We rent collaborative robot arms to workshops by the week, and the hands come back knocked, dusty and dropped.
We want one standard hand for the fleet: a two-finger electric gripper with a powered wrist roll, a hand-set tilt and a quick changer.

1. Quantity: 1,200 a year.
2. Stroke 110 mm; fully open to fully shut within 1.5 s.
3. Hold a smooth, dry 2 kg part by friction. Keep hold if power fails, and let staff open the fingers by hand afterwards.
4. The closed fingertips must take 362 N square to the plane in which the fingers move, with the gripper set straight.
5. Roll half a turn either way within 2 s, even with 2 kg held out square to the roll axis.
6. Tilt 90° either way, in steps of 45° or finer, without slipping under the load in item 4.
7. The gripper comes off and goes on by hand without tools; power and data connect by themselves. Leaning against a flat surface must not release it. Under the changer we need an ISO 9409-1-31.5-4-M5 face for our other tools.
8. The arm ends in an eye 45 mm wide and 40 mm across, which turns a removable shaft 30 mm in diameter and 73 mm long, with an 8 mm key (DIN 6885) and an M8 thread in one end. From the shaft's axis to the fingertips: 410 mm at most. Mass: 3.6 kg at most.
9. The arm's cable has a 17-pole A-coded M12 plug. It brings 24 V, RS-485, a three-phase motor amplifier (1.5 A peak) with sensor inputs, and a 24 V lamp output for a power-on light.
10. People work beside it. A 5 N push on the inner side of either finger must stop the grip motor without relying on software.
11. IP54, in rooms up to 50 °C.
12. Worn gripping surfaces are replaced on site with ordinary keys.

# The design

**What the loads ask**

The sideways 362 N governs most of the structure, because its lever grows all the way down to the arm. It acts 169 mm above the tilt axis, so the tilt lock sees 362 × 0.169 = 61 N m. At the changer's face it is 75 N m, at the roll bearing 90 N m and at the arm's shaft 129 N m. Lifting 2 kg needs only 19.6 N of friction: two pads at 40 N manage it with a coefficient of 0.25, about half of what I expect from dry rubber.

**110 mm of stroke from a narrow body**

Straight jaws on a slide would travel 55 mm each. With a 30 mm carriage apiece, the rail is 170 mm wide and lies open to dust. I use parallelogram fingers instead, which turn on pins in a body 65 mm wide. The links are 68 mm long. Full opening needs 56.75 mm of sideways reach from each, pads included, so a 50 mm link could never get there; 68 mm does it at 57° of lean, where 62 mm would leave only 100 mm between the pads. The pads stay parallel but draw back 31 mm as they open, which the arm's program must follow.

Links and carriers are 7075, milled, with the pin holes reamed in one set-up so that both links match. The pins run in bought bronze bushes. The tips are NBR moulded over a steel insert, held by two M2.5 screws from the back of the finger.

**A grip that stays shut**

One screw on the centre line pulls a bronze nut, and two short rods turn cranks of 10 mm radius in the outer links. The leverage is poorest when nearly shut. There, 40 N at the pad plus 4 N for a return spring asks 44 × 0.068 = 3.0 N m at each root. The nut moves 8.54 mm per radian, so two fingers need 700 N.

A ball screw would need little torque but would run back when power fails, so it would want a brake. An M6 × 1 thread has a lead angle of 3.4°, below its friction angle, and holds by itself. The price is about 25% efficiency: 700 N × 1 mm / (2π × 0.25) = 0.45 N m. The 22 mm gearmotor gives 0.22 N m continuously and 0.5 N m at peak, so it clamps in a short burst and switches off. A 2.5 mm key through the palm turns the screw by hand, if the fingers stand far enough apart to let it swing.

A matched pair of angular contact bearings takes the thrust. The torsion springs at the outer roots push the fingers open, so thread and pins always bear on the gripping side. A push inward of more than about 3.5 N still takes up the play.

Each finger's inner side carries a sprung bar over a normally closed switch that cuts the motor bridge directly, whichever way the motor runs. A release that overrode it would leave the fingers without this stop while they open. Two springs at 1.4 N and the switch's 1 N make 3.8 N at the bar's middle.

**Rolling with wires through the middle**

With the gripper tilted 90° and the roll axis level, 2 kg at 0.169 m asks 3.3 N m, and the body's own weight adds about 0.4. A solid gearmotor on the axis would stand where the tool's wires must twist. I take a frameless motor on a hollow shaft and a flat strain wave gear. The arm's 1.5 A suits a motor with 0.08 N m rated. At 65% efficiency a 50:1 gear gives 2.6 N m, too little; 100:1 gives 5.2 N m, and 2,000 rpm becomes 120°/s.

A crossed roller bearing carries the 90 N m. On its 68 mm roller circle that is 2 × 90 / 0.068 = 2.6 kN, plus the 362 N itself, against 8.7 kN static. Motor housing, gear cup and bearing ring stack to 44 mm from fork to flange. They are turned or milled from 6061, with the hub in 7075.

**Tilt and changer under knocks**

A friction clamp alone would have to hold 61 N m on a small disc. I use two screws ending in ground 4 mm pins, on opposite sides of a 25 mm circle: 61 / 0.025 = 2.4 kN each, or 194 MPa of shear. Twelve holes give 30° steps.

For the changer I considered a bayonet, but its turn drags the contacts sideways. Instead a hardened tongue goes under a cross rod at the back, and the tool swings down until its two locating pins are in the ring and a sprung latch catches it. The latch bears on a 6° slope, which takes up wear and does not slide back under load. It lets go only with the button 0.7 mm below the ring's face, so a flat surface cannot free it. The hook plate's four M3 screws are class 10.9. Spring contacts in the centre pin join power and RS-485. Under the ring is the ISO face.

**Making 1,200 a year**

Most metal pieces are cut from solid. Only covers, their backings, tips and fork get moulds. The fork is the exception in metal: the block to mill it from would weigh 3.9 kg, and a cutter cannot make the closed hollow that saves weight and holds the wire loop. It is A356, gravity die-cast round a sand core with 5.5 mm walls, then machined where it mates.

The arm's key is too much for this casting: 129 N m puts 7.8 kN on a key bearing over 13 × 3 mm, about 200 MPa. So a sleeve of 42CrMo4, 42 mm across, is bonded into the right ear, bored together with the fork, and carries the keyway. Its bond sees less than 3 MPa, where retaining compound on aluminium is good for about 10.

**Wires, assembly, service**

The M12 inlet sits on the side of the wrist. The tool's four wires loop into the hollow fork and rise through a 5 mm tube on the roll axis. Beyond the changer a short lead runs outside the left cheek and enters the body on the tilt axis, so tilting only twists it.

The roll joint is built as a unit and bolted on the fork from below. The gripper's body closes round the two tilt discs, with drive, board and links laid in the rear shell first. Carriers, covers and tips follow, so they come off first in service. Greased felt closes round the root discs, and cord lies in the body's seam. The roll motor's magnets are an SH grade, for they sit beside warm windings.

The power-on light is a plug-in LED lamp with a plastic dome, which runs straight off the lamp output. A small radio valve would look better, but its glass can break and cut.

**Check against the brief**

None of the changes still asked for below is in the model that follows; all of them hold up its release.

1. Quantity: the processes suit 1,200 a year; not costed.
2. Stroke: 110 mm between the pads (68 × sin 57° = 57 mm each, for 52.25 + 4.5); met. Time: 9.3 turns at 525 rpm, about 1.1 s of the 1.5 allowed; that is the idle speed, but 372 rpm would do; met.
3. Grip: 40 N at the worst position, where rubber at 0.5 needs 20; met on dry parts. Holding without power: 3.4° of lead against at least 5° of friction; met. Hand release: missed on thin parts, for the safety bars then stand only about 6 mm apart and an ordinary angled key cannot turn between them. A hand wheel must do it, on a gearmotor bought with a rear shaft, and take hold only when pushed in, for that shaft runs at 525 × 20 = 10,500 rpm. Room for a hand to turn it is still to be found, as the body ends 9.5 mm above the bracket's base.
4. 362 N: met on paper at the fork's keyway, where the key's 200 MPa bears on the steel sleeve; a C45 key yields at about 350. The draw screw's friction relieves some of it. Test the sleeve and its bond first. The finger links also need the test, and so does the changer's hook once it is worked out: it takes about 75 / 0.036 = 2.1 kN.
5. Roll: 1.5 s, or 1.8 s with ramps of 0.3 s, against 2. The ramps turn about 0.13 kg m², rotor included, at 7 rad/s², which adds 0.9 N m to the 3.7: 4.6 against 5.2; met.
6. Tilt: ±90° in 30° steps, met. Holding the full load is not shown: each pin bears on 1.8 mm of fitted hole in the aluminium cheek, at 340 MPa before bending adds to it. That has to be worked out, with steel bushes there if it is too much; the pins' bending under full load is to be tested.
7. Changer: no tools, and no release until the button is 0.7 mm below the face; met. ISO face: met only for tools with an open centre and a spigot of at most 3 mm, for the contact pin, 7.6 mm across, stands 14 mm up in the middle of a recess 3 mm deep. The pin and the flange's post inside it must come off with the ring; a plug for the contacts and a deeper recess are still to be drawn.
8. Reach 371 mm of 410; met. Fit on the arm: 50 mm between the ears for the 45 mm eye, with bore, keyway and screw hole for the 73 mm shaft; met. Mass 3.32 kg, an estimate that leaves 0.28 kg for the hand wheel, brake and other changes; to be weighed with them.
9. Cable, supply and light: tool, roll motor, encoder and lamp take 4 + 8 + 3 + 2 = 17 pins, and the motor peaks at the amplifier's 1.5 A; met if the cable's plug has sockets, for the inlet has pins. The buyer must confirm that.
10. Finger stop: met at the bar's middle, with 3.8 N, whether the fingers close or open; the bar's ends are to be tested. A bar that stays pressed also blocks the powered release, so the hand wheel of item 3 must free anyone caught. Missed at the fingertips, for the bar covers only the link and a push on the tip does not trip it. The tips need switches too; as a part also trips them, full force and the release after it need a wired all-clear for the tips alone. It has to be worked out, for the inlet's 17 pins and the changer's four contacts are all taken. Missed between the links as well: the face covers end about 8 mm from the body, and a fingertip that gets in there trips no switch while the gap between the links closes from 16 to 6 mm. The covers must be 6 mm longer, which leaves a slit of 2 to 3 mm.
11. IP54 and 50 °C: to be tested.
12. Tips: two screws each, for a 1.5 mm key; met.

The weak spot for rental use is the lead's outside loop, which can snag. It needs a guard on the left cheek, not drawn yet. The roll has no brake, so the arm must short the motor's phases at a stop. No hard stop limits the roll either, and the encoder reads the same half a turn either way, so a trailing stop that allows just over one turn in all must protect the twisting wires. Against a load held out square the rotor needs a spring-applied brake of over 3.7 / 100 = 0.037 N m; it has neither room yet nor a free pin in the inlet for its release.

design.py (build123d, millimetres) builds the pieces and their assembly, and ends with product, the parts list, where each made piece names the folder of its shop programs. Its other words: bodies: what moves as one, the first standing still; joins: how the copies of a body hold; joints: a tree, each at 0 in the pose drawn; after: joints that move first; stops: copies that meet at the end of a range; loops: pins that close a linkage; couples: gears, screws, belts and cables; springs: their two ends; order: each copy with the way it comes from, and how far; show: about six seconds of the product at work; stands: false if it is held, hung or bolted down; mounted: what a wall, door or bench holds; comes_out: pulls right out; along: threaded on before the wire is fixed; part_of: the larger machine; carries: the load of its use; yearly: how many are made in a year; spec: the ratings, loads, sizes and flows of such a product; drives: what moves each axis; tools: tool points with their payload; unit: two parts of one bought reducer or screw; harnesses: wires and cables with their ends, holds and runs, cut to length; tolerances: datums, sizes and fits that matter, by piece. Part 1 of 4:

FILE: design.py
import math

from build123d import *


# ---------------------------------------------------------------- standard parts
PITCH = {2: 0.4, 2.5: 0.45, 3: 0.5, 4: 0.7, 5: 0.8, 6: 1}
CLEAR = {2: 2.2, 2.5: 2.9, 3: 3.4, 4: 4.5, 5: 5.5, 8: 9}
CAP_HEAD = {2: 3.8, 2.5: 4.5, 3: 5.5, 4: 7, 5: 8.5, 6: 10}  # ISO 4762
SUNK_HEAD = 2.24  # ISO 10642, times the thread
WASHER = {2.5: (2.7, 6, 0.5), 4: (4.3, 9, 0.8), 5: (5.3, 10, 1)}  # ISO 7089: bore, outside, thickness
PIN_D, SMALL_PIN_D, CRANK_PIN_D = 4, 2, 3
SPRING_PIN_D = 2.05  # ISO 8750, size 2: it springs against its hole
ROOT_PIN_L, CRANK_PIN_L, NUT_PIN_L, SMALL_PIN_L = 12, 26, 10, 8
BUSH_D, BUSH_L, BUSH_FLANGE_D, BUSH_FLANGE_T = 5.5, 4, 9, 0.75
BEARING_BORE, BEARING_D, BEARING_W, BEARING_SPLIT, BEARING_SHOULDER = 8, 19, 6, 13.5, 16  # 719/8, angular contact
SLIP, RUN, TIGHT = 0.03, 0.05, 0.04  # on diameter: a dowel's loose hole, a running fit, a press fit
PIVOT_PLAY = 0.012  # on diameter: rod eyes are ground, and bushes sized after pressing, to G6 on their pins
PRESS, PLASTIC_PRESS = 0.02, 0.08  # a seat is reamed so much under the pin or bush, or under the plastic body, that it holds
LEAD_IN = 0.3
DRAFT = 1

# ---------------------------------------------------------------- fingers
STROKE = 110
LINK_L, LINK_T = 68, 20
POSE = 21.5  # the links' lean from upright
OUTER_ROOT, INNER_ROOT = (17.5, 84.5), (7.5, 102.5)  # from the middle of the body's lower edge
EYE_R, DISC_R, ROOT_R, ARM_HALF = 4.75, 14, 4.5, 2.75
OUTER_ARM_ROOT = (-0.6, 7.3, 12)  # inner edge, outer edge, and how far up the arm they lie
LINK_BLEND = 3.2  # inside corners of milled outlines
OUTER_FORK_DEPTH, INNER_FORK_DEPTH = 7, 15
CARRIER_T, BLADE_T, BLADE_L, BLADE_KINK = 11, 6.4, 28.5, 8
CARRIER_HEEL = [(-EYE_R, -3), (-1.4, -5.6), (6, -17)]
END_PLAY = 0.05  # each side of a link or carrier
FORK_GAP = CARRIER_T + 2 * (BUSH_FLANGE_T + END_PLAY)
CARRIER_EYE = (OUTER_ROOT[0] - INNER_ROOT[0], OUTER_ROOT[1] - INNER_ROOT[1])
COVER_PIVOT = (CARRIER_EYE[0] / 2, CARRIER_EYE[1] / 2)
TIP_SCREWS, TIP_SCREW_SUNK = (13, 23), 1  # the tips can't be turned round: an inside grip uses the blades' backs
PAD_T, TIP_W, TIP_TOP, TIP_PAD_FROM, TIP_SLEEVE_FROM, TIP_EDGE_R = 4.5, 15, 32, 2.5, 5.2, 1.5
INSERT_L, INSERT_W, INSERT_T = 18, 9, 3
EDGE_L, EDGE_W, EDGE_T, EDGE_R = 41, 15.5, 3, 3
BACKING_RIM, BACKING_T = 1.2, 1.5  # each edge cover is bonded over a backing plate, which carries its pegs
GATE_NOTCH_D, GATE_NOTCH_DEPTH, GATE_NOTCH_AT = 6, 0.7, 5.5  # keeps the backing's gate mark off the cover
EDGE_PEGS, EDGE_SPRINGS = [(x, y) for x in (-4, 4) for y in (-11, 11)], [(x, 0) for x in (-4.6, 4.6)]
PEG_D, PEG_L, PEG_PILOT = 4.4, 3.3, 1.7
PEG_PLAY, PEG_HEAD_ROOM = 0.3, 6.4
OUTER_EDGE_AT, BAR_AT = 29.5, 37.5  # middles of the edge covers: up the outer flank, up the inner link
BAR_RECESS, BAR_TRAVEL, BAR_PLAY = 1.2, 0.8, 0.25
SPRING_D, SPRING_ROOM, BAR_SPRING_POCKET, BAR_SPRING_SEAT = 3, 3.3, 2.7, BACKING_T
BAR_SPRING_L, BAR_SPRING_WIRE = BAR_SPRING_POCKET + BAR_TRAVEL + BAR_SPRING_SEAT, 0.3
SWITCH_L, SWITCH_W, SWITCH_H, SWITCH_POCKET, PLUNGER_D = 6, 4, 2.5, 2.9, 1.5
WIRE_SLOT_W, WIRE_SLOT_DEPTH = 2.2, 3.6
STUB_L, STUB_BORE, STUB_FROM, STUB_MOUTH = 10.5, 2.5, 3, 0.25  # the rear pin of each inner root is hollow for the switch wires, with eased mouths
COVER_OUTLINE = [(-7.8, -45.2, 3.5), (1.5, -46.2, 25), (11.3, -44.4, 3.5), (9.6, -7.5, 8), (3.4, 4.2, 4), (-7.8, 3.6, 4.5)]  # x, y, corner radius
COVER_T, COVER_GAP, COVER_BEVEL = 2.2, 0.25, 0.8
LIP_CENTRE, LIP_R, LIP_FROM, LIP_TO, LIP_W = (1.1, 0.1), 4.2, 22, 100, 1.6  # round the upper outer corner of each rear cover
COVER_BOSS_D, COVER_BOSS_H = 4.4, (LINK_T - CARRIER_T) / 2 + COVER_GAP - 0.1
COVER_POST, COVER_POST_D, COVER_PEG_D, COVER_PEG_L = (2.9, -38), 3.8, 1.8, 3
COVER_PIN_L = 16
GUIDE_PIN, GUIDE_PIN_PROUD = (-0.9, 42), 1  # a pin in each face of the outer link steers the face covers
GUIDE_SLOPE, GUIDE_BACK, GUIDE_ON, GUIDE_W, GUIDE_DEPTH = 12, 3.2, 6.4, 2.4, 1.3
CRUSH = 0.1  # hexagonal sockets bite on round pins and pegs, and can be prised off them
MAGNET_D, MAGNET_BORE, MAGNET_T, GLUE_GAP = 15, 7, 3, 0.1
COIL_R, COIL_WIRE, COIL_PITCH, COIL_TURNS = 6.5, 1.3, 1.35, 5  # a torsion spring on each root presses the finger open against the drive
COIL_EXIT, COIL_LINK_LEG, COIL_SHELL_LEG = 330, 8, 8.8  # where it leaves the link's groove; its two legs
COIL_WOUND, COIL_POCKET, LEG_SLOT_W = 96, (5.5, 8.1), 2.2  # degrees that it is wound up as it stands; radii of its pocket in the front shell

# ---------------------------------------------------------------- drive, heights from the body's lower edge
CRANK_R, CRANK_ANGLE = 10, 207.5
CRANK_SLOT_D, CRANK_SLOT_AT, CRANK_SLOT_ANGLES, CRANK_SLOT_W = 25, 17.5, (231, 249), 11.6
ROD_L, ROD_W, ROD_T = 10, 6, 4
NUT_W, NUT_H, NUT_T, NUT_PIN_X, NUT_CORE, NUT_CLEVIS = 21.4, 9, 11, 7.5, 8.4, 4.2
SCREW_D, SCREW_LEAD, SCREW_TOP = 6, 1, 86
KEY_AF, KEY_DEPTH, CHIP_ROOM = 2.5, 2, 0.5  # broached hexagon sockets of the lead screw and the index screws
COLLAR_D, COLLAR_T, UNDERCUT_D, UNDERCUT_L = 11, 1.5, 7.8, 1
RELIEF_D, RELIEF_L, RELIEF_R = 4.7, 2.5, 0.8  # the thread's relief is rounded, for a load on one finger bends the screw there
MOTOR_D, MOTOR_L, GEARHEAD_L, MOTOR_FACE = 22, 42.5, 18, 46
MOTOR_PILOT_D, MOTOR_PILOT_H, MOTOR_PCD, MOTOR_THREAD_DEPTH, MOTOR_SINK_D = 12, 2, 18, 4.5, 6
MOTOR_LEADS = [(12.6, -30), (12.6, -62)]  # outlets of phases and Hall sensors: radius, angle
MOTOR_LEAD_AT, MOTOR_LEAD_H = 11, 3
SHAFT_D, SHAFT_AF, SHAFT_L, SHAFT_SOCKET_W, SHAFT_SOCKET_R, SHAFT_SOCKET_DEPTH = 4, 3, 7.5, 4.2, 0.7, 5.2  # its two flats drive the lead screw
SHAFT_CHIP_ROOM = 5  # the drilled hole runs on beyond that socket and takes the broach's chips
MOTOR_FLANGE_T, FLANGE_SCREW_X, FLANGE_NIP = 2.7, 13.5, 0.3  # the flange stands off the mount, so that it clamps the outer rings
MOUNT_W, MOUNT_T, MOUNT_BOSS_D, MOUNT_BOSS_AF, MOUNT_WING_TOP, MOUNT_SHOULDER_T = 38, 10, 23.5, 21.4, 62.5, 2
MOUNT_SCREW, MOUNT_DOWEL = (15.5, 59.3), (17, 53.5)
BEARING_FOOT, LOCKNUT_T, LOCKNUT_AF, LOCKNUT_PITCH = 50.3, 2.5, 11, 0.5
MOUNT_FOOT = MOTOR_FACE + MOTOR_FLANGE_T + FLANGE_NIP
BEARING_TOP = BEARING_FOOT + 2 * BEARING_W
MOUNT_TOP = BEARING_TOP + MOUNT_SHOULDER_T
JOURNAL_L = 2 * BEARING_W + LOCKNUT_T
LOCKNUT_THREAD_FROM = 2 * BEARING_W - 1

# ---------------------------------------------------------------- body
BODY_L, BODY_T, WAIST, HEAD_W, BODY_CHAMFER = 108, 36, 46, 65, 2.8
BODY_OUTLINE = [(11.5, 0, 10), (WAIST / 2, 5.8, 7), (WAIST / 2, 65.3, 20), (HEAD_W / 2, 77, 8), (HEAD_W / 2, BODY_L, 26)]
WALL, FLOOR = 3, 2
ROOM_X = WAIST / 2 - WALL
ROOM_OUTLINE = [(11.4, WALL, 2.1), (11.4, 11, 2.1), (ROOM_X, 11, 2.1), (ROOM_X, 63.2, 2.1), (15.5, 63.2, 2.1), (15.5, 77.5, 3), (11.5, 82, 3), (11.5, 91.5, 3.2)]
ROOM_DEPTH = BODY_T / 2 - FLOOR
ROOT_GAP, MOUTH_FROM = 0.25, 80
MOUTH_DEPTH = LINK_T / 2 + ROOT_GAP
BUSH_SEAT = LINK_T / 2 + END_PLAY + BUSH_FLANGE_T
BUSH_RECESS_D = 9.3
SHELL_SCREWS, PALM_SCREW, SHELL_DOWEL = [(14.9, 7.7), (18.9, 66.8)], (3.8, 96.2), (22.9, 68.3)
HEAD_ROOM = 0.5  # a counterbore over its head
DOWEL_DEPTH = 5
LEDGE_X, LEDGE_FROM, LEDGE_TO = 12.5, 50, 63.2
RIB_W, RIB_FROM, RIB_PLAY, RIB_STOP_H = 6, 65.5, 0.15, 2
CORD_D, CORD_GROOVE_W, CORD_GROOVE_DEPTH, CORD_TO = 1, 1.2, 0.8, 65
WIRE_WAY_TO, WIRE_WAY_GAP = (9.8, 88.5), (10.1, 95.6)  # where it passes the wipers it is opened into their seats
WIPER_D, WIPER_AT, WIPER_ANGLE = 2, 14.75, 303
ROOT_WIPER_D, ROOT_WIPER_SEAT = 2.5, 2  # a second cord, squeezed between disc, inner root and palm
FACE_WIPER_D, FACE_WIPER_R, FACE_GROOVE_W, FACE_GROOVE_DEPTH = 2.5, 12.6, 2.7, 1.8  # a cord on each face of the disc joins those two
PALM_OUTLINE = [(6.3, 93.5, 0), (9.2, 96.3, 0), (9.2, 99, 0), (4.3, 104, 0), (4.3, BODY_L, 0)]
KEY_WAY_D, PALM_THREAD = 3, 6.3
BOARD_T, BOARD_SEAT, BOARD_BOSS_D = 1.6, 13.6, 4.2
BOARD_OUTLINE = [(19.4, 11.6, 2), (19.4, 46.4, 1), (11.9, 46.4, 1), (11.9, 64, 1), (14.8, 67, 1), (14.8, 77.2, 1), (11.4, 81, 1), (6.6, 81, 1), (6.6, 71.5, 1),
                 (-14.8, 71.5, 1), (-14.8, 67, 1), (-11.9, 64, 1), (-11.9, 46.4, 1), (-19.4, 46.4, 1), (-19.4, 11.6, 2)]
BOARD_SCREWS = [(-6.5, 15), (13, 42.5), (-9, 67.5)]
SUPPLY_SOCKET, PHASE_SOCKET, HALL_SOCKET, SWITCH_SOCKET = (-15.6, 29.5), (15.8, 28.5), (15.8, 18.5), (3, 67.8)

# ---------------------------------------------------------------- bracket
TILT_AT, TILT_RANGE = 19, 90  # the axis above the body's lower edge
INDEX_DISC_D, INDEX_DISC_T, CLAMP_DISC_D, CLAMP_DISC_T = 33, 3, 20, 3.2  # the thinner disc leaves the body its end play
NECK_AF, NECK_D, NECK_COLLAR, NECK_PLAY = 12, 17, 1.5, 0.05
INDEX_NECK_L = 28  # the index disc's neck is long, for it takes the tilting moment
INDEX_R, INDEX_HOLES, INDEX_HOLE_D, INDEX_HOLE_DEPTH = 12.5, 12, 4, 3.8
INDEX_HEAD_D, INDEX_THREAD, INDEX_PITCH, INDEX_THREAD_L, INDEX_SCREW_L, INDEX_TURNS = 6.7, 5, 0.5, 3.3, 9, 6  # a screw that ends in a fitted pin
INDEX_RELIEF_D, INDEX_RELIEF_L, INDEX_UNDER_HEAD = 4.3, 0.8, (INDEX_THREAD - INDEX_HEAD_D) / 2
INDEX_TAP_DEPTH, INDEX_DRILL_DEPTH = 4, 4.2
CABLE_BORE, CHEEK_SPIGOT_D, CHEEK_SPIGOT_L = 6, 10, 2
GROMMET_BORE, GROMMET_L = 3, 5
TRUNNION_D, TRUNNION_L, SPOT_D, SPOT_DEPTH = 7.5, 4.5, 11, 1
CHEEK_T, CHEEK_W, CHEEK_TIP_T, CHEEK_CROWN_FROM = 6, 34, 2.2, 26
CHEEK_X = WAIST / 2 + CLAMP_DISC_T
FOOT_X, FOOT_H, GUSSET_W, GUSSET_TOP, GUSSET_R = 15.5, 5, 2.5, 11.5, 2
FOOT_SCREWS, FOOT_DOWELS, FOOT_DOWEL_D, FOOT_DOWEL_PROUD = [(19, 13), (19, -13)], [(23.2, 6.5), (23.2, -6.5)], 2.5, 3.5
BLOCK_L, BLOCK_W, BLOCK_H, BLOCK_R, BLOCK_SCREW = 12, 20, 6, 1.5, (5.5, 12)  # on the clamp cheek; its screws across and up the cheek
BLOCK_EYE = (4, 2)  # a tie for the user's hose or sensor cable goes through here
BASE_T, BASE_R, BASE_HALF, BASE_SLOPE, BASE_SCREW_SEAT = 8.5, 33, 28.5, 30, 5.3
LEAD_HOLE_D = 4  # the lead enters on the tilt axis
LEAD_GRIP, WIRE_GRIP = (2.3, 4.3, 8), (1.7, 4.3, 4)  # sleeves that grip the lead in the cheek, and the wires in the tool flange
STEM_D, STEM_TAIL_D, STEM_TAIL_H = 7.5, 3.7, 3.8
PLUG_AT, PLUG_L, PLUG_T = 24.3, 27.5, 5  # its face, left of the middle
PLUG_PROFILE = [(3.5, 0), (4.1, 4), (3.7, 9), (2.7, 12.5), (2, 17), (1.85, 22), (1.6, PLUG_L)]  # radius, distance from its face
PLUG_SLOTS, PLUG_SLOT_W, PLUG_SLOT_PITCH, PLUG_SLOT_AT, PLUG_SPINE = 4, 0.7, 1.6, 21.5, 1.6
PRONG_D, PRONG_L, PRONG_PITCH = 1.2, 11.5, (2.2, 4.4)
BUS_PRONG_D = 0.8  # the supply's prongs don't enter the holes of the RS-485 pair, so the plug fits one way only
JACK_L, JACK_H, JACK_FLOOR = 12.5, 6.5, 1  # the plug's socket, bonded in a slot of the base

# ---------------------------------------------------------------- quick changer, depths from the mounting face
ISO_PCD, ISO_PILOT, ISO_SCREW, ISO_DOWEL = 31.5, 20, 5, 5  # ISO 9409-1-31.5-4-M5
ISO_PILOT_L, ISO_DOWEL_L, ISO_DOWEL_PROUD = 2.5, 10, 4
CHANGER_D, CHANGER_H, CHANGER_WALL, CHANGER_DEPTH, CHANGER_HEAD_ROOM, CHANGER_BEVEL = 55, 15, 2, 10.8, 12.2, 1.2
BLUE_T, BLUE_SPIGOT_D, BLUE_SPIGOT_L, BLUE_BEVEL = 2, 31, 6, 0.8
NOSE_RELIEF, NOSE_RELIEF_D, NOSE_RELIEF_TOP = (7, -15.2), 8, 2.6  # in the blue spigot
CHANGER_ROOM_R = CHANGER_D / 2 - CHANGER_WALL
NOTCH_W, NOTCH_DEPTH, SWING_FROM, SWING = 12, 6, 18.5, 15  # the rim slopes away where the tool swings in
CROSS_ROD_D, CROSS_ROD_L, CROSS_ROD_BEVEL, CROSS_ROD_Y, CROSS_ROD_NIP = 3.6, 35, 0.2, 18.5, 0.03  # the tongue springs the rod as the tool swings down
CROSS_ROD = (CROSS_ROD_Y, CROSS_ROD_D / 2 - BLUE_SPIGOT_L - CROSS_ROD_NIP)
ROD_SCREW_AT, ROD_THREAD_DEPTH, ROD_SINK_D, ROD_BOSS = 18.5, 6, 6, (15, 14)  # a screw in each end keeps the rod in
LOCATOR, LOCATOR_D, LOCATOR_L, LOCATOR_TIP, LOCATOR_TIP_D, LOCATOR_TAPER = (19, -5.8), 4, 14, 8, 1.6, 4.5
PILLAR_W, PILLAR_DEPTH = 6.6, 2
HOOK_T, HOOK_BORE, HOOK_SCREWS, HOOK_FLAT, HOOK_POST_ROOM = 4, 13, [(9, 6.7), (9, -6.7)], 11.5, 9
TONGUE_W, TONGUE_TO, TONGUE_PLAY = 27, 21.7, 0.15  # its corners stop on the ring's wall
HOOK_STEM_W, HOOK_BAR_W, HOOK_BAR_T, HOOK_NOSE, HOOK_BLEND = 9, 15.4, 3.2, 19.3, 1
HOOK_LEAD, HOOK_LEAD_ANGLE = 1.2, 30  # a lead-in under the bar's rear edges meets the latch's ramp and pushes it open
WEDGE, WEDGE_L = 6, 3.6  # hook bar and noses meet on this slope, which draws the tool down and locks itself
LATCH_W, LATCH_FRONT, LATCH_BACK, LATCH_TOP, LATCH_CORNER_R = 21, 24.9, 14.6, 3, 5
LATCH_WINDOW_W, LATCH_WINDOW, NOSE_GAP, NOSE_TIP, LATCH_RAMP = 16.2, 22.2, 9.8, 18.3, 40
LATCH_TRAVEL, LATCH_SPARE, LATCH_PLAY = 2.6, 0.8, 0.1  # the spare travel lets the wedge take up tolerance and wear
BUTTON_TOP, BUTTON_RELIEF_D, BUTTON_PROUD = 0.5, 2.8, 1.5  # the noses let go only when the button is 0.7 below the ring's face
GUIDE_GAP, GUIDE_BACK_AT, GUIDE_FRONT_AT = 16.4, 17.4, 23.5  # ledges in the ring hold the latch down
LATCH_SPRING_D, LATCH_SPRING_WIRE, SPRING_GUIDE_D, SPRING_GUIDE_L = 3, 0.5, 1.5, 14  # the pin in the spring keeps it straight and ends the latch's travel
LATCH_SPRING_L, LATCH_SPRING_Z = SPRING_GUIDE_L + LATCH_TRAVEL, LATCH_SPRING_D / 2 + LATCH_PLAY - CHANGER_H
KEEL_W, KEEL_L, KEEL_R, KEEL_WAY_TO = 3.6, 2, 1, 12.5
CHANNEL_W, CHANNEL_DEPTH = KEEL_W + 4 * LATCH_PLAY, LATCH_SPRING_D + 2 * LATCH_PLAY  # in the ring's underside; the tool flange closes it
POST_D, POST_H, POST_BORE = 6, 8, 4
CENTRE_PIN_D, CENTRE_PIN_L, CENTRE_PIN_ROOM = 7.6, 12, 8  # pressed onto the post; it carries the contacts and takes the knocks of the tool
CONTACT_HEAD, CONTACT_PIN_D, CONTACT_PIN_H, CONTACT_PITCH = 1, 1, 1.2, 1.8  # the spring pins at their working height
CONTACT_KEY_W, CONTACT_KEY_H = 1.5, 2  # a rib in a notch of the post clocks the contacts
CONTACT_SHANK = CENTRE_PIN_L - POST_H + CONTACT_KEY_H - LEAD_IN
CONTACT_SEAL_BORE, CONTACT_SEAL_D, CONTACT_SEAL_T = 4.6, 7, 1.7

# ---------------------------------------------------------------- wrist
FORK_H, PIVOT_Z, BRIDGE_T, FORK_DRAFT, FORK_BLEND = 134, 55, 18.5, 1.5, 4
LEFT_EAR, RIGHT_EAR = (-54, -33), (25, 44)  # from, to in x
LEFT_EAR_OUTLINE, RIGHT_EAR_OUTLINE = [(42, 45), (36.5, 115), (19, FORK_H)], [(PIVOT_Z, PIVOT_Z), (35, 120.5), (20, FORK_H)]  # half width and height at the ends of tangent arcs
FORK_PAD_X, FORK_PAD_W, FORK_PAD_FROM, FORK_PAD_R = -25, 42, 36, 3
FORK_RIB_D, FORK_RIB_FROM, FORK_RIB_SLOPE = 52, 75, 44  # the round rib leaves the pad's face at this height
FORK_WALL, FORK_ROOM_W, FORK_MOUTH_D = 5.5, 46, 24  # the casting is cored
FORK_HUBS, FORK_WINDOWS = (30, 54), ((7, 10), (8, 16))  # left and right: the hubs in the ears, and the windows through which the pivot's core carries the rest
FORK_BORE, FORK_BORE_FLOOR = 30, 19
FORK_KEY_W, FORK_KEY_TO = 8, 18.3  # DIN 6885 keyway for the arm's 30 shaft
KEY_SLEEVE_D = 42  # the keyway is in a steel sleeve, for the casting is too soft for the key
DRAW_SCREW, DRAW_SCREW_SEAT = 8, 14  # the arm's M8 screw draws that shaft against the bore's floor
FORK_BOLTS, FORK_BOLT_GRIP, FORK_BOLT_ROOM = [(7, 37.5), (7, -37.5)], 12, 10
STACK_DOWELS, STACK_DOWEL_D, STACK_DOWEL_L = [(30, 32), (-30, -32)], 5, 14
BIG_CAP, BIG_CAP_STUB = (42, 32, 11), (FORK_BORE, 5.5)  # base, top, height; stub and its length
SMALL_CAP, SMALL_CAP_STUB = (20, 2, 13, 10), (15, 5.5)  # flange, its thickness, head, height; stub and its length
CAP_CORD, CAP_GROOVE_W, CAP_GROOVE_DEPTH, CAP_PLAY = 1.5, 2, 1.25, 0.1  # an O-ring holds each cap
PRY_STEP = (38.5, 0.8)  # a blade goes under the big cap's rim
WRIST_D, PLATE_D, PLATE_AF, PLATE_T, EDGE_BREAK = 103, 100, 88, 14, 0.5
CUP_H, CUP_BORE, CUP_FLOOR, CUP_FLAT = 19, 88, 4, 50.8
CUP_DOWEL, CUP_DOWEL_D, CUP_DOWEL_L, CUP_DOWEL_PROUD = (-29, 29), 3, 8, 2.5
RIM_D, RIM_H, STEP_D, STEP_H, STEP_GAP, WRIST_SPIGOT_L = 104, 8.3, 98, 2.4, 0.2, 12  # the step stands off the cup, so that the ring's screws clamp the bearing
SEAL_CORD = 3
RING_SCREW_SEAT = 7  # eight screws go up through plate and cup into the ring
HUB_D, HUB_T, HUB_PROUD, HUB_GAP = 91, 7.8, 0.3, 0.5
LIP_SEAL_D, LIP_SEAL_H, LIP_SEAL_SUNK = 95, 3, 0.8
WRIST_RECESSES = [(53, 4), (49, 11)]  # diameter, depth
WRIST_HOLES, WRIST_PCD, FLANGE_SCREWS = 24, 82, 8  # the hub's circle takes flanges with 4, 6, 8 or 12 screws
RING_DOWEL, RING_DOWEL_L, RING_DOWEL_PROUD = (0, -33), 10, 4  # clocks the tool flange
FLANGE_D, FLANGE_T, FLANGE_BOSS_D, FLANGE_BOSS_H, FLANGE_SPIGOT_L = 96, 6.5, 48, 4, 3
CONE, CONE_AT, CONE_NECK, CONE_STUB, CONE_BORE, CONE_THREAD_DEPTH = (25, 19, 10), 10, (14, 1.7), (11.5, 6), 9, 7.5
SOCKET, SOCKET_THREAD, SOCKET_PITCH, SOCKET_TAIL = (18, 2, 12, 10), 12, 1, 6
SOCKET_DEPTH, SOCKET_CORE, SOCKET_PIN_D = 8, 8.3, 0.6  # M12 A-coded, male, 17 pins, IEC 61076-2-101
DUST_CAP, DUST_CAP_SLEEVE, DUST_CAP_BORE = (11, 1.2, 7.5, 6), (SOCKET_CORE + PLASTIC_PRESS, 5), 7
TIE_L, TIE_W, TIE_T, TIE_SPAN, TIE_SLOT, TIE_HOLE, TIE_X = 73, 9.5, 2, 62, (5, 2.7), 2.5, -68  # the bar is the lamp's mast
THUMB_SCREW, THUMB_SCREW_L, THUMB_SCREW_PITCH = (18, 2, 12.5, 9), 7.5, 30
MAST_POST_D, MAST_POST_FROM, MAST_POST_THREAD, MAST_PLAY = 8, -45, 6, 0.2  # the bar stands in a slot of each post, where the thumb screw presses on its edge
MAST_POST_SEAT = MAST_POST_FROM - TIE_X - TIE_W / 2
MAST_POST_L = MAST_POST_SEAT + TIE_W + MAST_POST_THREAD
LAMP_D, LAMP_DOME_H, LAMP_BASE_D, LAMP_BASE_L = 10, 14, 9, 10
HOLDER_D, HOLDER_H, HOLDER_FLOOR, HOLDER_TAG_AT, HOLDER_LUG_W, HOLDER_LUG_T = 10, 12, 1, 1.75, 6, 2.5

# ---------------------------------------------------------------- wrist roll, heights from the fork's top
STATOR_D, STATOR_BORE, STATOR_AT, STACK_H, WINDING_D, WINDING_BORE, WINDING_H = 52, 32, 3.5, 5, 49, 34, 2.3
ROTOR_D, ROTOR_BORE, BELL_BORE, BELL_T, BELL_LIP = 31, 26, 21, 2, 0.8
MOTOR_ROOM_D, MOTOR_ROOM_DEPTH, QUILL_D, QUILL_FROM = 50, 11.5, 19, 7  # the corner plate is the motor's housing
PLATE_PILOT_D, PLATE_PILOT_H = 22, 2
PILOT_RECESS = PLATE_PILOT_H + 0.1  # the cup's floor reaches over the rotor bearings and keeps them in their seat
ROTOR_BEARING, ROTOR_BEARING_SHOULDERS = (10, 15, 4), (11.6, 13.6)  # 6700; shoulders for its inner and outer ring
ROTOR_SHAFT_BORE, ROTOR_SHAFT_AF, ROTOR_FLAT_PLAY, ROTOR_NUT_AF, ROTOR_NUT_PITCH = 6, 9, 0.1, 12, 0.75
SPLINE_D, SPLINE_H, SPLINE_PCD, SPLINE_SCREWS, SPLINE_SEAT = 50, 4.5, 44, 6, 1  # flat strain wave set, size 14
FLEX_D, FLEX_H, FLEX_WALL, FLEX_BOSS_D, FLEX_BOSS_T, FLEX_BOSS_PROUD, FLEX_BORE, FLEX_PCD = 36, 11, 0.4, 23, 3, 1.5, 11, 17
ROLL_BEARING, ROLL_BEARING_SHOULDERS = (60, 76, 8), (64.5, 70.5)  # crossed rollers, RA 6008
RETAINER_BORE, RETAINER_T, RETAINER_PCD, RETAINER_NIP = 39, 2, 49, 0.2
SCALE_BORE, SCALE_D, SCALE_T, READ_HEAD, READ_HEAD_AT, READ_HEAD_SCREW, READ_HEAD_FOOT = 56, 64, 1, (7, 18, 3.5), (30, 60), 7, 1  # the roll's encoder
CABLE_TUBE_D, CABLE_TUBE_WALL, CABLE_TUBE_FROM = 5, 0.5, 2  # keeps the tool's wires off the rotor shaft
DUCT_X, DUCT_D, DUCT_W, DUCT_H = 36.5, 10, 14, 4  # the wires' way from the socket down to the motor
GALLERY, GALLERY_DEPTH, LAMP_GROMMET = (29, 34), 9, (1.2, 5, 5)  # round the motor to the lamp's lead, on which the grommet closes
FORK_GROOVE_W, FORK_GROOVE_DEPTH = 10, 3  # and under it to the roll axis
ROLL_RANGE, ROLL_RATIO = 180, 100
BEARINGS_AT = PLATE_T + PLATE_PILOT_H - 2 * ROTOR_BEARING[2]
SPLINE_AT = PLATE_T + CUP_FLOOR - SPLINE_SEAT
ROTOR_THREAD_FROM = SPLINE_AT + SPLINE_H - 1
CABLE_TUBE_L = PLATE_T + CUP_H - CABLE_TUBE_FROM
SPACER = (ROLL_BEARING_SHOULDERS[1], ROLL_BEARING[1] - 2 * RUN, CUP_H - CUP_FLOOR - ROLL_BEARING[2])  # under the roll bearing's outer ring

# ---------------------------------------------------------------- heights above the floor
CUP_Z = FORK_H + PLATE_T
RING_Z = CUP_Z + CUP_H
HUB_TOP = STEP_H + RIM_H + HUB_PROUD
HUB_FLOOR = FORK_H + SPLINE_AT + FLEX_H - RING_Z
FLANGE_Z = RING_Z + HUB_TOP
CHANGER_Z = FLANGE_Z + FLANGE_T + FLANGE_BOSS_H
FACE_Z = CHANGER_Z + CHANGER_H  # the mounting face
CHEEK_Z = FACE_Z + BLUE_T + BASE_T
BODY_Z = FACE_Z + 20
TILT_Z = BODY_Z + TILT_AT
CHEEK_AXIS = TILT_Z - CHEEK_Z
MAST_POSTS_Z = [CUP_Z + CONE_AT, CUP_Z + CONE_AT - THUMB_SCREW_PITCH]
TIE_Z = CHANGER_Z - TIE_L / 2
LAMP_Z = CHANGER_Z + HOLDER_H
CONTACT_Z = CHANGER_Z + CENTRE_PIN_L + CONTACT_HEAD + CONTACT_PIN_H
PLUG_Z = CHEEK_Z - BASE_T / 2

UP = (Align.CENTER, Align.CENTER, Align.MIN)
DOWN = (Align.CENTER, Align.CENTER, Align.MAX)


def polar(radius, angle, about=(0, 0)):
    return about[0] + radius * math.cos(math.radians(angle)), about[1] + radius * math.sin(math.radians(angle))


def circle_of(diameter, count, start=45):
    return [polar(diameter / 2, start + 360 * k / count) for k in range(count)]


def both(*points):
    """Each point and its twin across the centre line."""
    return [(side * x, y) for x, y in points for side in (1, -1)]


def tan(angle):
    return math.tan(math.radians(angle))


def lean_at(opening):
    """The links' lean at an opening between the bare carriers."""
    return math.degrees(math.asin((opening / 2 + EYE_R - INNER_ROOT[0]) / LINK_L))


def crank_at(lean):
    return polar(CRANK_R, CRANK_ANGLE - lean, OUTER_ROOT)


def nut_at(lean):
    x, y = crank_at(lean)
    return y - math.sqrt(ROD_L**2 - (x - NUT_PIN_X) ** 2)


SHUT, OPEN = lean_at(2 * PAD_T), lean_at(STROKE + 2 * PAD_T)
FLANK_LEAN = math.degrees(math.atan2(OUTER_ARM_ROOT[1] - ARM_HALF, LINK_L - OUTER_ARM_ROOT[2]))
# Seats of the edge covers: z out of the link, y along it.
BACKING_GATE = (EDGE_W / 2 - BACKING_RIM - GATE_NOTCH_DEPTH, GATE_NOTCH_AT)
OUTER_FLANK = Plane((*polar(OUTER_EDGE_AT, 90 + FLANK_LEAN, OUTER_ARM_ROOT[1:]), 0), x_dir=(0, 0, -1), z_dir=(*polar(1, FLANK_LEAN), 0))
BAR_FLOOR = Plane((BAR_RECESS - ARM_HALF, BAR_AT, 0), x_dir=(0, 0, 1), z_dir=(-1, 0, 0))
GUIDE_AT = tuple(Vector(GUIDE_PIN) - Vector(0, LINK_L) + Vector(COVER_PIVOT).rotate(Axis.Z, POSE))[:2]
FLANGE_HOLES = circle_of(WRIST_PCD, FLANGE_SCREWS, 180 / FLANGE_SCREWS)
ISO_HOLES = circle_of(ISO_PCD, 4)
SPLINE_HOLES, FLEX_HOLES, RETAINER_HOLES = (circle_of(pcd, SPLINE_SCREWS, 30) for pcd in (SPLINE_PCD, FLEX_PCD, RETAINER_PCD))
READ_HEAD_HOLES = [polar(side * READ_HEAD_SCREW, READ_HEAD_AT[1] + 90, polar(*READ_HEAD_AT)) for side in (1, -1)]
SOCKET_PINS = circle_of(5.8, 11, 90) + circle_of(2.9, 5, 90) + [(0, 0)]
INDEX_CIRCLE = circle_of(2 * INDEX_R, INDEX_HOLES, 0)
WIPER = polar(WIPER_AT, WIPER_ANGLE, OUTER_ROOT)
ROOT_WIPER_ANGLE = math.degrees(math.atan2(-CARRIER_EYE[1], -CARRIER_EYE[0]))
ROOT_WIPER = polar((math.hypot(*CARRIER_EYE) + DISC_R - ROOT_R) / 2, ROOT_WIPER_ANGLE, OUTER_ROOT)
DISC_GROOVE_FLOOR = LINK_T / 2 - MAGNET_T - GLUE_GAP
COIL_SWEEP = 360 * COIL_TURNS + COIL_EXIT - POSE - 180
COIL_FOOT = DISC_GROOVE_FLOOR + COIL_WIRE / 2 + 0.1
COIL_TOP = COIL_FOOT + COIL_PITCH * COIL_SWEEP / 360
NUT_STOP, RIB_TOP = nut_at(OPEN) + NUT_H / 2, -NUT_T / 2 - RIB_PLAY


# ================================================================ sketches and features that pieces share
def outline(corners, mirrored=False):
    """A polygon through (x, y, corner radius), counter-clockwise; mirrored: the corners are its right half."""
    corners = list(corners) + ([(-x, y, r) for x, y, r in reversed(corners)] if mirrored else [])
    with BuildSketch() as sketch:
        Polygon(*[(x, y) for x, y, _ in corners], align=None)
        for x, y, radius in corners:
            if radius:
                fillet(sketch.vertices().sort_by_distance((x, y, 0))[0], radius)
    return sketch.sketch


def discs(points, diameter):
    with BuildSketch() as sketch:
        with Locations(*points):
            Circle(diameter / 2)
    return sketch.sketch


def slot(start, end, width):
    with BuildSketch() as sketch:
        SlotCenterPoint((Vector(start) + Vector(end)) / 2, end, width)
    return sketch.sketch


def holes(points, diameter, start, end, plane=Plane.XY):
    """Holes square to the plane, between two heights above it."""
    extrude(plane.offset(start) * discs(points, diameter), end - start, dir=plane.z_dir, mode=Mode.SUBTRACT)


def seats(points, diameter, start, end, plane=Plane.XY):
    """Fitting holes, with a lead-in where they start."""
    holes(points, diameter, start, end, plane)
    with Locations(*[plane.offset(start).location * Pos(*point) * Rot(180 * (end > start), 0, 0) for point in points]):
        Cone(diameter / 2 - LEAD_IN, diameter / 2 + LEAD_IN, 2 * LEAD_IN, align=DOWN, mode=Mode.SUBTRACT)


def through_seats(points, diameter, thickness):
    for side in (1, -1):
        seats(points, diameter, side * thickness / 2, -side * thickness / 2)


def bosses(points, diameter, start, end, plane=Plane.XY):
    extrude(plane.offset(start) * discs(points, diameter), end - start, dir=plane.z_dir)


def tapped(points, size, start, end, plane=Plane.XY):
    """Blind threads; the tap drill goes 1.5 pitches further."""
    pitch = PITCH[size]
    holes(points, size, start, end, plane)
    holes(points, size - pitch, start, end + math.copysign(1.5 * pitch, end - start), plane)


def countersinks(points, size, plane, sunk=0):
    """Seats for ISO 10642 heads in the face that the plane lies on; a sunk seat opens to its cutter's size."""
    head = SUNK_HEAD * size
    if sunk:
        head, sunk = math.ceil(head), sunk - (math.ceil(head) - head) / 2
    with Locations(*[plane.offset(-sunk).location * Pos(*point) for point in points]):
        Cone(size / 4, head / 2, head / 2 - size / 4, align=DOWN, mode=Mode.SUBTRACT)
    if sunk:
        holes(points, head, -sunk, 0, plane)


def turned(profile):
    """Revolves (radius, z) about z; the profile is closed along the axis."""
    points = [(0, profile[0][1]), *profile, (0, profile[-1][1])]
    revolve(Plane.XZ * outline([(r, z, 0) for r, z in points]), Axis.Z)


def stub_profile(diameter, length):
    """A spigot under z = 0, with its lead-in."""
    return [(diameter / 2 - LEAD_IN, -length), (diameter / 2, LEAD_IN - length), (diameter / 2, 0)]


def hat_profile(flange, flange_t, head, height):
    return [(flange / 2, 0), (flange / 2, flange_t), (head / 2, flange_t), (head / 2, height - 0.5), (head / 2 - 0.5, height)]


def cone_profile(base, top, height):
    return [(base / 2, 0), (base / 2, 0.5), (top / 2, height)]


def ring_groove(inner, outer, start, end, points=((0, 0),)):
    """Between two radii and two heights."""
    extrude(Plane.XY.offset(start) * (discs(points, 2 * outer) - discs(points, 2 * inner)), end - start, dir=(0, 0, 1), mode=Mode.SUBTRACT)


def leg_slot(angle, length, about=(0, 0)):
    """The ends of the slot for a torsion spring's leg, which bears on its outer wall."""
    start = polar(COIL_R + (COIL_WIRE - LEG_SLOT_W) / 2, angle, about)
    return start, polar(length, angle + 90, start)


CENTRE = [(0, 0)]


# ================================================================ body
def body_outline():
    return outline(BODY_OUTLINE, mirrored=True)


def cord_paths():
    """Middle lines of the seam's cords: round the lower end, and up the right side."""
    with BuildSketch() as lower:
        add(body_outline())
        offset(amount=-WALL / 2)
        Rectangle(HEAD_W, 2 * (TILT_AT - NECK_AF / 2 - CORD_GROOVE_W), mode=Mode.INTERSECT)
    x = (WAIST - WALL) / 2
    return Wire(lower.edges().sort_by(Axis.Y)[:-1]), Wire([Edge.make_line((x, TILT_AT + NECK_AF / 2 + CORD_GROOVE_W), (x, CORD_TO))])


def face_wiper_path():
    """About the right outer root, round the outside from one wiper to the other."""
    return Wire([Edge.make_three_point_arc(*[polar(FACE_WIPER_R, angle) for angle in (WIPER_ANGLE, 0, ROOT_WIPER_ANGLE)])])


def shell_blank(index_side):
    """What both shells have. The seam is z = 0 and the show face lies below."""
    roots = both(OUTER_ROOT, INNER_ROOT)
    with BuildPart() as shell:
        extrude(body_outline(), -BODY_T / 2)
        chamfer(shell.faces().sort_by(Axis.Z)[0].edges(), BODY_CHAMFER)
        extrude(outline(ROOM_OUTLINE, mirrored=True), -ROOM_DEPTH, mode=Mode.SUBTRACT)
        with BuildSketch():  # the mouth in which the fingers swing
            with Locations((0, MOUTH_FROM)):
                Rectangle(2 * HEAD_W, BODY_L, align=(Align.CENTER, Align.MIN))
            with Locations(*both(OUTER_ROOT)):
                Circle(DISC_R + ROOT_GAP)
        extrude(amount=-MOUTH_DEPTH, mode=Mode.SUBTRACT)
        holes(roots, BUSH_RECESS_D, 0, -BUSH_SEAT)
        seats(roots, BUSH_D - PRESS, -BUSH_SEAT, -ROOM_DEPTH)
        holes(both(WIPER), WIPER_D, 0, -MOUTH_DEPTH)
        holes(both(ROOT_WIPER), ROOT_WIPER_D, 0, -MOUTH_DEPTH - ROOT_WIPER_SEAT)
        with BuildSketch(Plane.XY.offset(-MOUTH_DEPTH)):
            with Locations(OUTER_ROOT):
                add(Face(face_wiper_path().offset_2d(FACE_GROOVE_W / 2)))
            mirror(about=Plane.YZ)
        extrude(amount=-FACE_GROOVE_DEPTH, mode=Mode.SUBTRACT)
        with Locations((0, NUT_STOP, -ROOM_DEPTH)):  # the nut stops on both shells at once, so that the screw isn't bent
            Box(RIB_W, ROOM_OUTLINE[-1][1] - NUT_STOP, ROOM_DEPTH + RIB_TOP + RIB_STOP_H, align=(Align.CENTER, Align.MIN, Align.MIN))
        fillet([shell.edges().filter_by(Axis.Z).sort_by_distance((x, y, 1 - ROOM_DEPTH))[0] for x, y in both((RIB_W / 2, ROOM_OUTLINE[-1][1]))], 2.1)
        with Locations((0, TILT_AT)):  # seats of the tilt discs' necks
            Box(HEAD_W, NECK_AF + NECK_PLAY, NECK_AF, mode=Mode.SUBTRACT)
        with Locations((index_side * WAIST / 2, TILT_AT)):
            Box(4 * WALL, NECK_AF + NECK_PLAY, INDEX_NECK_L, mode=Mode.SUBTRACT)
    return shell.part


def make_rear_shell():
    back = -BODY_T / 2
    with BuildPart() as shell:
        add(shell_blank(-1))
        with BuildSketch(Plane.XY.offset(-ROOM_DEPTH)):  # ledges for the drive mount
            add(outline([(LEDGE_X, LEDGE_FROM, 2), (ROOM_X, LEDGE_FROM, 2.1), (ROOM_X, LEDGE_FROM - WALL, 0), (ROOM_X + 1, LEDGE_FROM, 0),
                         (ROOM_X + 1, LEDGE_TO + WALL, 0), (LEDGE_X + WALL, LEDGE_TO + WALL, 0), (LEDGE_X, LEDGE_TO, 2)]))
            mirror(about=Plane.YZ)
        extrude(amount=ROOM_DEPTH - MOUNT_T / 2)
        tapped(both(MOUNT_SCREW), 3, -MOUNT_T / 2, -MOUNT_T / 2 - 7)
        seats(both(MOUNT_DOWEL), SMALL_PIN_D, -MOUNT_T / 2, -MOUNT_T / 2 - DOWEL_DEPTH)
        bosses(BOARD_SCREWS, BOARD_BOSS_D, -ROOM_DEPTH, -BOARD_SEAT)
        tapped(BOARD_SCREWS, 2, -BOARD_SEAT, -BOARD_SEAT - 3)
        for root, end in zip(both(INNER_ROOT), both(WIRE_WAY_TO)):  # ways for the switch wires
            extrude(slot(root, end, WIRE_SLOT_W), -ROOM_DEPTH, mode=Mode.SUBTRACT)
        holes(both(WIRE_WAY_GAP), FACE_GROOVE_W, 0, -MOUTH_DEPTH - FACE_GROOVE_DEPTH)
        lower, side = cord_paths()
        with BuildSketch():
            add(slot(side @ 0, side @ 1, CORD_GROOVE_W))
            mirror(about=Plane.YZ)
            add(Face(lower.offset_2d(CORD_GROOVE_W / 2)))
        extrude(amount=-CORD_GROOVE_DEPTH, mode=Mode.SUBTRACT)
        seats(both(SHELL_DOWEL), SMALL_PIN_D, 0, -DOWEL_DEPTH)
        for points, size in ((both(*SHELL_SCREWS), 2.5), (both(PALM_SCREW), 3)):
            holes(points, CLEAR[size], back, 0)
            holes(points, CAP_HEAD[size] + HEAD_ROOM, back, back + size)
    return shell.part

def make_front_shell():
    with BuildPart() as shell:
        add(shell_blank(1))
        with Locations((0, RIB_FROM, -ROOM_DEPTH)):  # keeps the nut from turning
            Box(RIB_W, NUT_STOP - RIB_FROM, ROOM_DEPTH + RIB_TOP, align=(Align.CENTER, Align.MIN, Align.MIN))
        ring_groove(*COIL_POCKET, -MOUTH_DEPTH, -ROOM_DEPTH, both(OUTER_ROOT))
        for start, end in zip(*[both(at) for at in leg_slot(180, -COIL_SHELL_LEG, OUTER_ROOT)]):
            extrude(slot(start, end, LEG_SLOT_W), -ROOM_DEPTH, mode=Mode.SUBTRACT)
        seats(both(SHELL_DOWEL), SMALL_PIN_D + SLIP, 0, -DOWEL_DEPTH)
        tapped(both(*SHELL_SCREWS), 2.5, 0, -5.5)
        tapped(both(PALM_SCREW), 3, -MOUTH_DEPTH, -ROOM_DEPTH)
    return shell.part


def make_palm():
    along = Plane.ZX
    with BuildPart() as palm:
        extrude(outline(PALM_OUTLINE, mirrored=True), MOUTH_DEPTH, both=True)
        holes(both(INNER_ROOT), 2 * (ROOT_R + ROOT_GAP), -MOUTH_DEPTH, MOUTH_DEPTH)
        holes(both(PALM_SCREW), 3.2, -MOUTH_DEPTH, MOUTH_DEPTH)
        tapped(CENTRE, 4, BODY_L, BODY_L - PALM_THREAD, along)  # under the cap, grease and a key reach the lead screw
        holes(CENTRE, KEY_WAY_D, 0, BODY_L, along)
    return palm.part


def make_control_board():
    with BuildPart() as board:
        extrude(outline(BOARD_OUTLINE), BOARD_T)
        holes(BOARD_SCREWS, CLEAR[2], 0, BOARD_T)
    return board.part


def make_cord(path, diameter=CORD_D):
    with BuildPart() as cord:
        with BuildSketch(Plane(path @ 0, z_dir=path % 0)):
            Circle(diameter / 2)
        sweep(path=path)
    return cord.part


def make_wiper(diameter=WIPER_D, length=2 * MOUTH_DEPTH):
    with BuildPart() as wiper:
        Cylinder(diameter / 2, length)
    return wiper.part


# ================================================================ fingers: a link's root is its origin, y runs to its eye, x outward
def fork_end(depth):
    with Locations((0, LINK_L)):
        Box(DISC_R, 2 * depth, FORK_GAP, mode=Mode.SUBTRACT)
    through_seats([(0, LINK_L)], BUSH_D - PRESS, LINK_T)


def make_outer_link():
    inner, outer, start = OUTER_ARM_ROOT
    with BuildPart() as link:
        with BuildSketch():
            Circle(DISC_R)
            Polygon((inner, start), (outer, start), (ARM_HALF, LINK_L), (-ARM_HALF, LINK_L), (-ARM_HALF, GUIDE_PIN[1] - SMALL_PIN_D), align=None)
            with Locations((0, LINK_L)):
                Circle(EYE_R)
        extrude(amount=LINK_T / 2, both=True)
        fillet(link.edges().filter_by(Axis.Z).filter_by(lambda edge: edge.is_interior), LINK_BLEND)
        fork_end(OUTER_FORK_DEPTH)
        extrude(slot(*[polar(CRANK_SLOT_AT, angle) for angle in CRANK_SLOT_ANGLES], CRANK_SLOT_D), CRANK_SLOT_W / 2, both=True, mode=Mode.SUBTRACT)
        through_seats(CENTRE, PIN_D - PRESS, LINK_T)
        through_seats([polar(CRANK_R, CRANK_ANGLE)], CRANK_PIN_D - PRESS, LINK_T)
        through_seats([GUIDE_PIN], SMALL_PIN_D, LINK_T)
        for side in (1, -1):  # the front groove takes the spring, the rear one the magnet
            ring_groove(MAGNET_BORE / 2 - GLUE_GAP, MAGNET_D / 2 + GLUE_GAP, side * DISC_GROOVE_FLOOR, side * LINK_T)
            extrude(Plane.XY.offset(side * DISC_GROOVE_FLOOR) * slot(*leg_slot(COIL_EXIT, COIL_LINK_LEG), LEG_SLOT_W), side * LINK_T, mode=Mode.SUBTRACT)
        holes(EDGE_PEGS, PEG_D + PEG_PLAY, 0, -PEG_L - 0.5, OUTER_FLANK)
    return link.part


def make_inner_link():
    with BuildPart() as link:
        with BuildSketch():
            Circle(ROOT_R)
            Rectangle(2 * ARM_HALF, LINK_L, align=(Align.CENTER, Align.MIN))
            with Locations((0, LINK_L)):
                Circle(EYE_R)
        extrude(amount=LINK_T / 2, both=True)
        fillet(link.edges().filter_by(Axis.Z).filter_by(lambda edge: edge.is_interior), LINK_BLEND)
        fork_end(INNER_FORK_DEPTH)
        through_seats(CENTRE, PIN_D - PRESS, LINK_T)
        with BuildSketch(BAR_FLOOR):
            RectangleRounded(EDGE_W + 2 * BAR_PLAY, EDGE_L + 2 * BAR_PLAY, EDGE_R + BAR_PLAY)
        extrude(amount=BAR_RECESS, mode=Mode.SUBTRACT)
        with BuildSketch(BAR_FLOOR):
            RectangleRounded(SWITCH_W + 2 * GLUE_GAP, SWITCH_L + 2 * GLUE_GAP, 1 + GLUE_GAP)
        extrude(amount=-SWITCH_POCKET, mode=Mode.SUBTRACT)
        holes(EDGE_SPRINGS, SPRING_ROOM, 0, -BAR_SPRING_POCKET, BAR_FLOOR)
        holes(EDGE_PEGS, PEG_D + PEG_PLAY, 0, -2 * ARM_HALF, BAR_FLOOR)
        holes(EDGE_PEGS, PEG_HEAD_ROOM, BAR_TRAVEL - PEG_L, -2 * ARM_HALF, BAR_FLOOR)
        extrude(Plane.YZ.offset(ARM_HALF - WIRE_SLOT_DEPTH) * slot((0, 0), (BAR_AT - SWITCH_L / 2, 0), WIRE_SLOT_W), 2 * ROOT_R, mode=Mode.SUBTRACT)
    return link.part


def make_root_stub():
    with BuildPart() as stub:
        Cylinder(PIN_D / 2, STUB_L, align=UP)
        chamfer(stub.edges().filter_by(GeomType.CIRCLE), LEAD_IN)
        holes(CENTRE, STUB_BORE, 0, STUB_L)
        chamfer(stub.edges().filter_by(GeomType.CIRCLE).group_by(SortBy.RADIUS)[0], STUB_MOUTH)
    return stub.part


def finger_spring_tips(side):
    """In the shell and in the link, from the root; side is 1 on the right and -1 on the left."""
    x, y = polar(COIL_LINK_LEG, COIL_EXIT - POSE + 90, polar(COIL_R, COIL_EXIT - POSE))
    return (-side * COIL_R, COIL_SHELL_LEG, COIL_TOP), (side * x, y, COIL_FOOT)


def finger_spring(side):
    first, last = finger_spring_tips(side)
    with BuildPart() as spring:
        with BuildLine() as path:
            turns = Edge.make_helix(COIL_PITCH, COIL_TOP - COIL_FOOT, COIL_R, lefthand=side > 0)
            coil = Plane((0, 0, COIL_TOP), x_dir=(-side, 0, 0), z_dir=(0, 0, -1)) * turns
            add(coil)
            Line(first, coil @ 0)
            Line(coil @ 1, last)
        with BuildSketch(Plane(first, z_dir=(0, -1, 0))):
            Circle(COIL_WIRE / 2)
        sweep(path=path.wire(), transition=Transition.TRANSFORMED)
    return spring.part


def make_right_finger_spring():
    return finger_spring(1)


def make_left_finger_spring():
    return finger_spring(-1)


def blade_end(width, top):
    """A strip with a round end, seen along the opening."""
    return slot((-LINK_L, 0), (top - width / 2, 0), width)


def make_finger_carrier():
    """The origin is the inner link's pin."""
    back = BLADE_T - EYE_R
    reach = Vector(back, BLADE_KINK) - Vector(CARRIER_EYE)
    tangent = polar(EYE_R, math.degrees(math.atan2(reach.Y, reach.X) - math.acos(EYE_R / reach.length)), CARRIER_EYE)
    with BuildPart() as carrier:
        with BuildSketch():
            Polygon(*CARRIER_HEEL, CARRIER_EYE, tangent, (back, BLADE_KINK), (back, BLADE_L), (-EYE_R, BLADE_L), align=None)
            with Locations(CARRIER_EYE):
                Circle(EYE_R)
        extrude(amount=CARRIER_T / 2, both=True)
        fillet([carrier.edges().filter_by(Axis.Z).sort_by_distance(corner)[0] for corner in ((back, BLADE_KINK), CARRIER_HEEL[-1])], LINK_BLEND)
        extrude(Plane.YZ * blade_end(CARRIER_T, BLADE_L), LINK_L, both=True, mode=Mode.INTERSECT)
        through_seats([(0, 0), CARRIER_EYE], PIN_D - PRESS, CARRIER_T)
        through_seats([COVER_PIVOT], SMALL_PIN_D + RUN, CARRIER_T)
        screws = [(y, 0) for y in TIP_SCREWS]
        holes(screws, CLEAR[2.5], -EYE_R, back, Plane.YZ)
        countersinks(screws, 2.5, Plane.YZ.offset(back), TIP_SCREW_SUNK)
    return carrier.part


def insert_outline():
    with BuildSketch() as sketch:
        with Locations((sum(TIP_SCREWS) / 2, 0)):
            RectangleRounded(INSERT_L, INSERT_W, 3.5)
    return sketch.sketch


def make_tip_insert():
    with BuildPart() as insert:
        extrude(insert_outline(), INSERT_T)
        holes([(y, 0) for y in TIP_SCREWS], 2.5, 0, INSERT_T)
    return insert.part


def make_fingertip():
    """x runs along the blade; the insert lies on z = 0, and the gripping face below it."""
    face = INSERT_T - PAD_T
    with BuildPart() as tip:
        extrude(Plane.XY.offset(face) * blade_end(TIP_W, TIP_TOP), PAD_T + BLADE_T)
        fillet(tip.edges().filter_by(Plane.XY), TIP_EDGE_R)
        split(bisect_by=Plane.YZ.offset(TIP_PAD_FROM))
        with Locations((0, 0, INSERT_T - 0.5)):  # room for the inner link's eye
            Box(2 * TIP_SLEEVE_FROM, 2 * TIP_W, 2 * BLADE_T, align=UP, mode=Mode.SUBTRACT)
        extrude(Plane.XY.offset(INSERT_T) * blade_end(CARRIER_T, BLADE_L), BLADE_T, mode=Mode.SUBTRACT)
        extrude(insert_outline(), INSERT_T, mode=Mode.SUBTRACT)
    return tip.part


def backing_outline(play=0):
    with BuildSketch() as sketch:
        inset = BACKING_RIM + play
        RectangleRounded(EDGE_W - 2 * inset, EDGE_L - 2 * inset, EDGE_R - inset)
    return sketch.sketch


def make_edge_cover():
    with BuildPart() as cover:
        with BuildSketch():
            RectangleRounded(EDGE_W, EDGE_L, EDGE_R)
        extrude(amount=EDGE_T, taper=DRAFT)
        fillet(cover.faces().sort_by(Axis.Z)[-1].edges(), 1)
        extrude(backing_outline(), BACKING_T, taper=DRAFT, mode=Mode.SUBTRACT)
        fillet(cover.edges().filter_by_position(Axis.Z, BACKING_T - RUN, BACKING_T + RUN), EDGE_BREAK)
    return cover.part


def make_edge_backing():
    with BuildPart() as backing:
        extrude(backing_outline(GLUE_GAP), BACKING_T, taper=DRAFT)
        fillet(backing.faces().sort_by(Axis.Z)[-1].edges(), EDGE_BREAK)
        extrude(Pos(GATE_NOTCH_D / 2, 0) * discs([BACKING_GATE], GATE_NOTCH_D), BACKING_T, taper=-DRAFT, mode=Mode.SUBTRACT)
        bosses(EDGE_PEGS, PEG_D, 0, -PEG_L)
        chamfer(backing.edges().group_by(Axis.Z)[0], LEAD_IN)
        holes(EDGE_PEGS, PEG_PILOT, -PEG_L, BACKING_T)
        for x, y in EDGE_SPRINGS:
            extrude(slot((x, y), (2 * x, y), SPRING_ROOM), BACKING_T, mode=Mode.SUBTRACT)
    return backing.part


def face_cover_blank(lip):
    """The origin is the pivot on the carrier, in the face that looks at the links."""
    post_h = LINK_T / 2 + COVER_GAP
    with BuildPart() as cover:
        extrude(outline(COVER_OUTLINE), COVER_T)
        chamfer(cover.faces().sort_by(Axis.Z)[-1].edges(), COVER_BEVEL)
        if lip:
            with BuildSketch(mode=Mode.PRIVATE) as bow:
                SlotArc(Edge.make_three_point_arc(*[polar(LIP_R, angle, LIP_CENTRE) for angle in (LIP_FROM, (LIP_FROM + LIP_TO) / 2, LIP_TO)]), LIP_W)
            for height in (COVER_T - COVER_BEVEL / 2, -COVER_BOSS_H):
                extrude(bow.sketch, height, taper=DRAFT)
        extrude(discs(CENTRE, COVER_BOSS_D), -COVER_BOSS_H, taper=DRAFT)
        extrude(discs([COVER_POST], COVER_POST_D), -post_h, taper=0.6)
        hex_socket(SMALL_PIN_D - CRUSH, 0, COVER_BOSS_H)
        extrude(slot(polar(-GUIDE_BACK, 90 - GUIDE_SLOPE, GUIDE_AT), polar(GUIDE_ON, 90 - GUIDE_SLOPE, GUIDE_AT), GUIDE_W), GUIDE_DEPTH, mode=Mode.SUBTRACT)
    return cover.part


def make_face_cover_with_peg(lip=False):
    middle = -LINK_T / 2 - COVER_GAP
    with BuildPart() as cover:
        add(face_cover_blank(lip))
        bosses([COVER_POST], COVER_PEG_D, middle, middle - COVER_PEG_L)
        chamfer(cover.edges().group_by(Axis.Z)[0], LEAD_IN)
    return cover.part


def make_face_cover_with_socket(lip=False):
    middle = -LINK_T / 2 - COVER_GAP
    with BuildPart() as cover:
        add(face_cover_blank(lip))
        hex_socket(COVER_PEG_D - CRUSH, middle + COVER_PEG_L + 0.5, COVER_PEG_L + 0.5, COVER_POST)
        mirror(about=Plane.YZ, mode=Mode.REPLACE)
    return cover.part
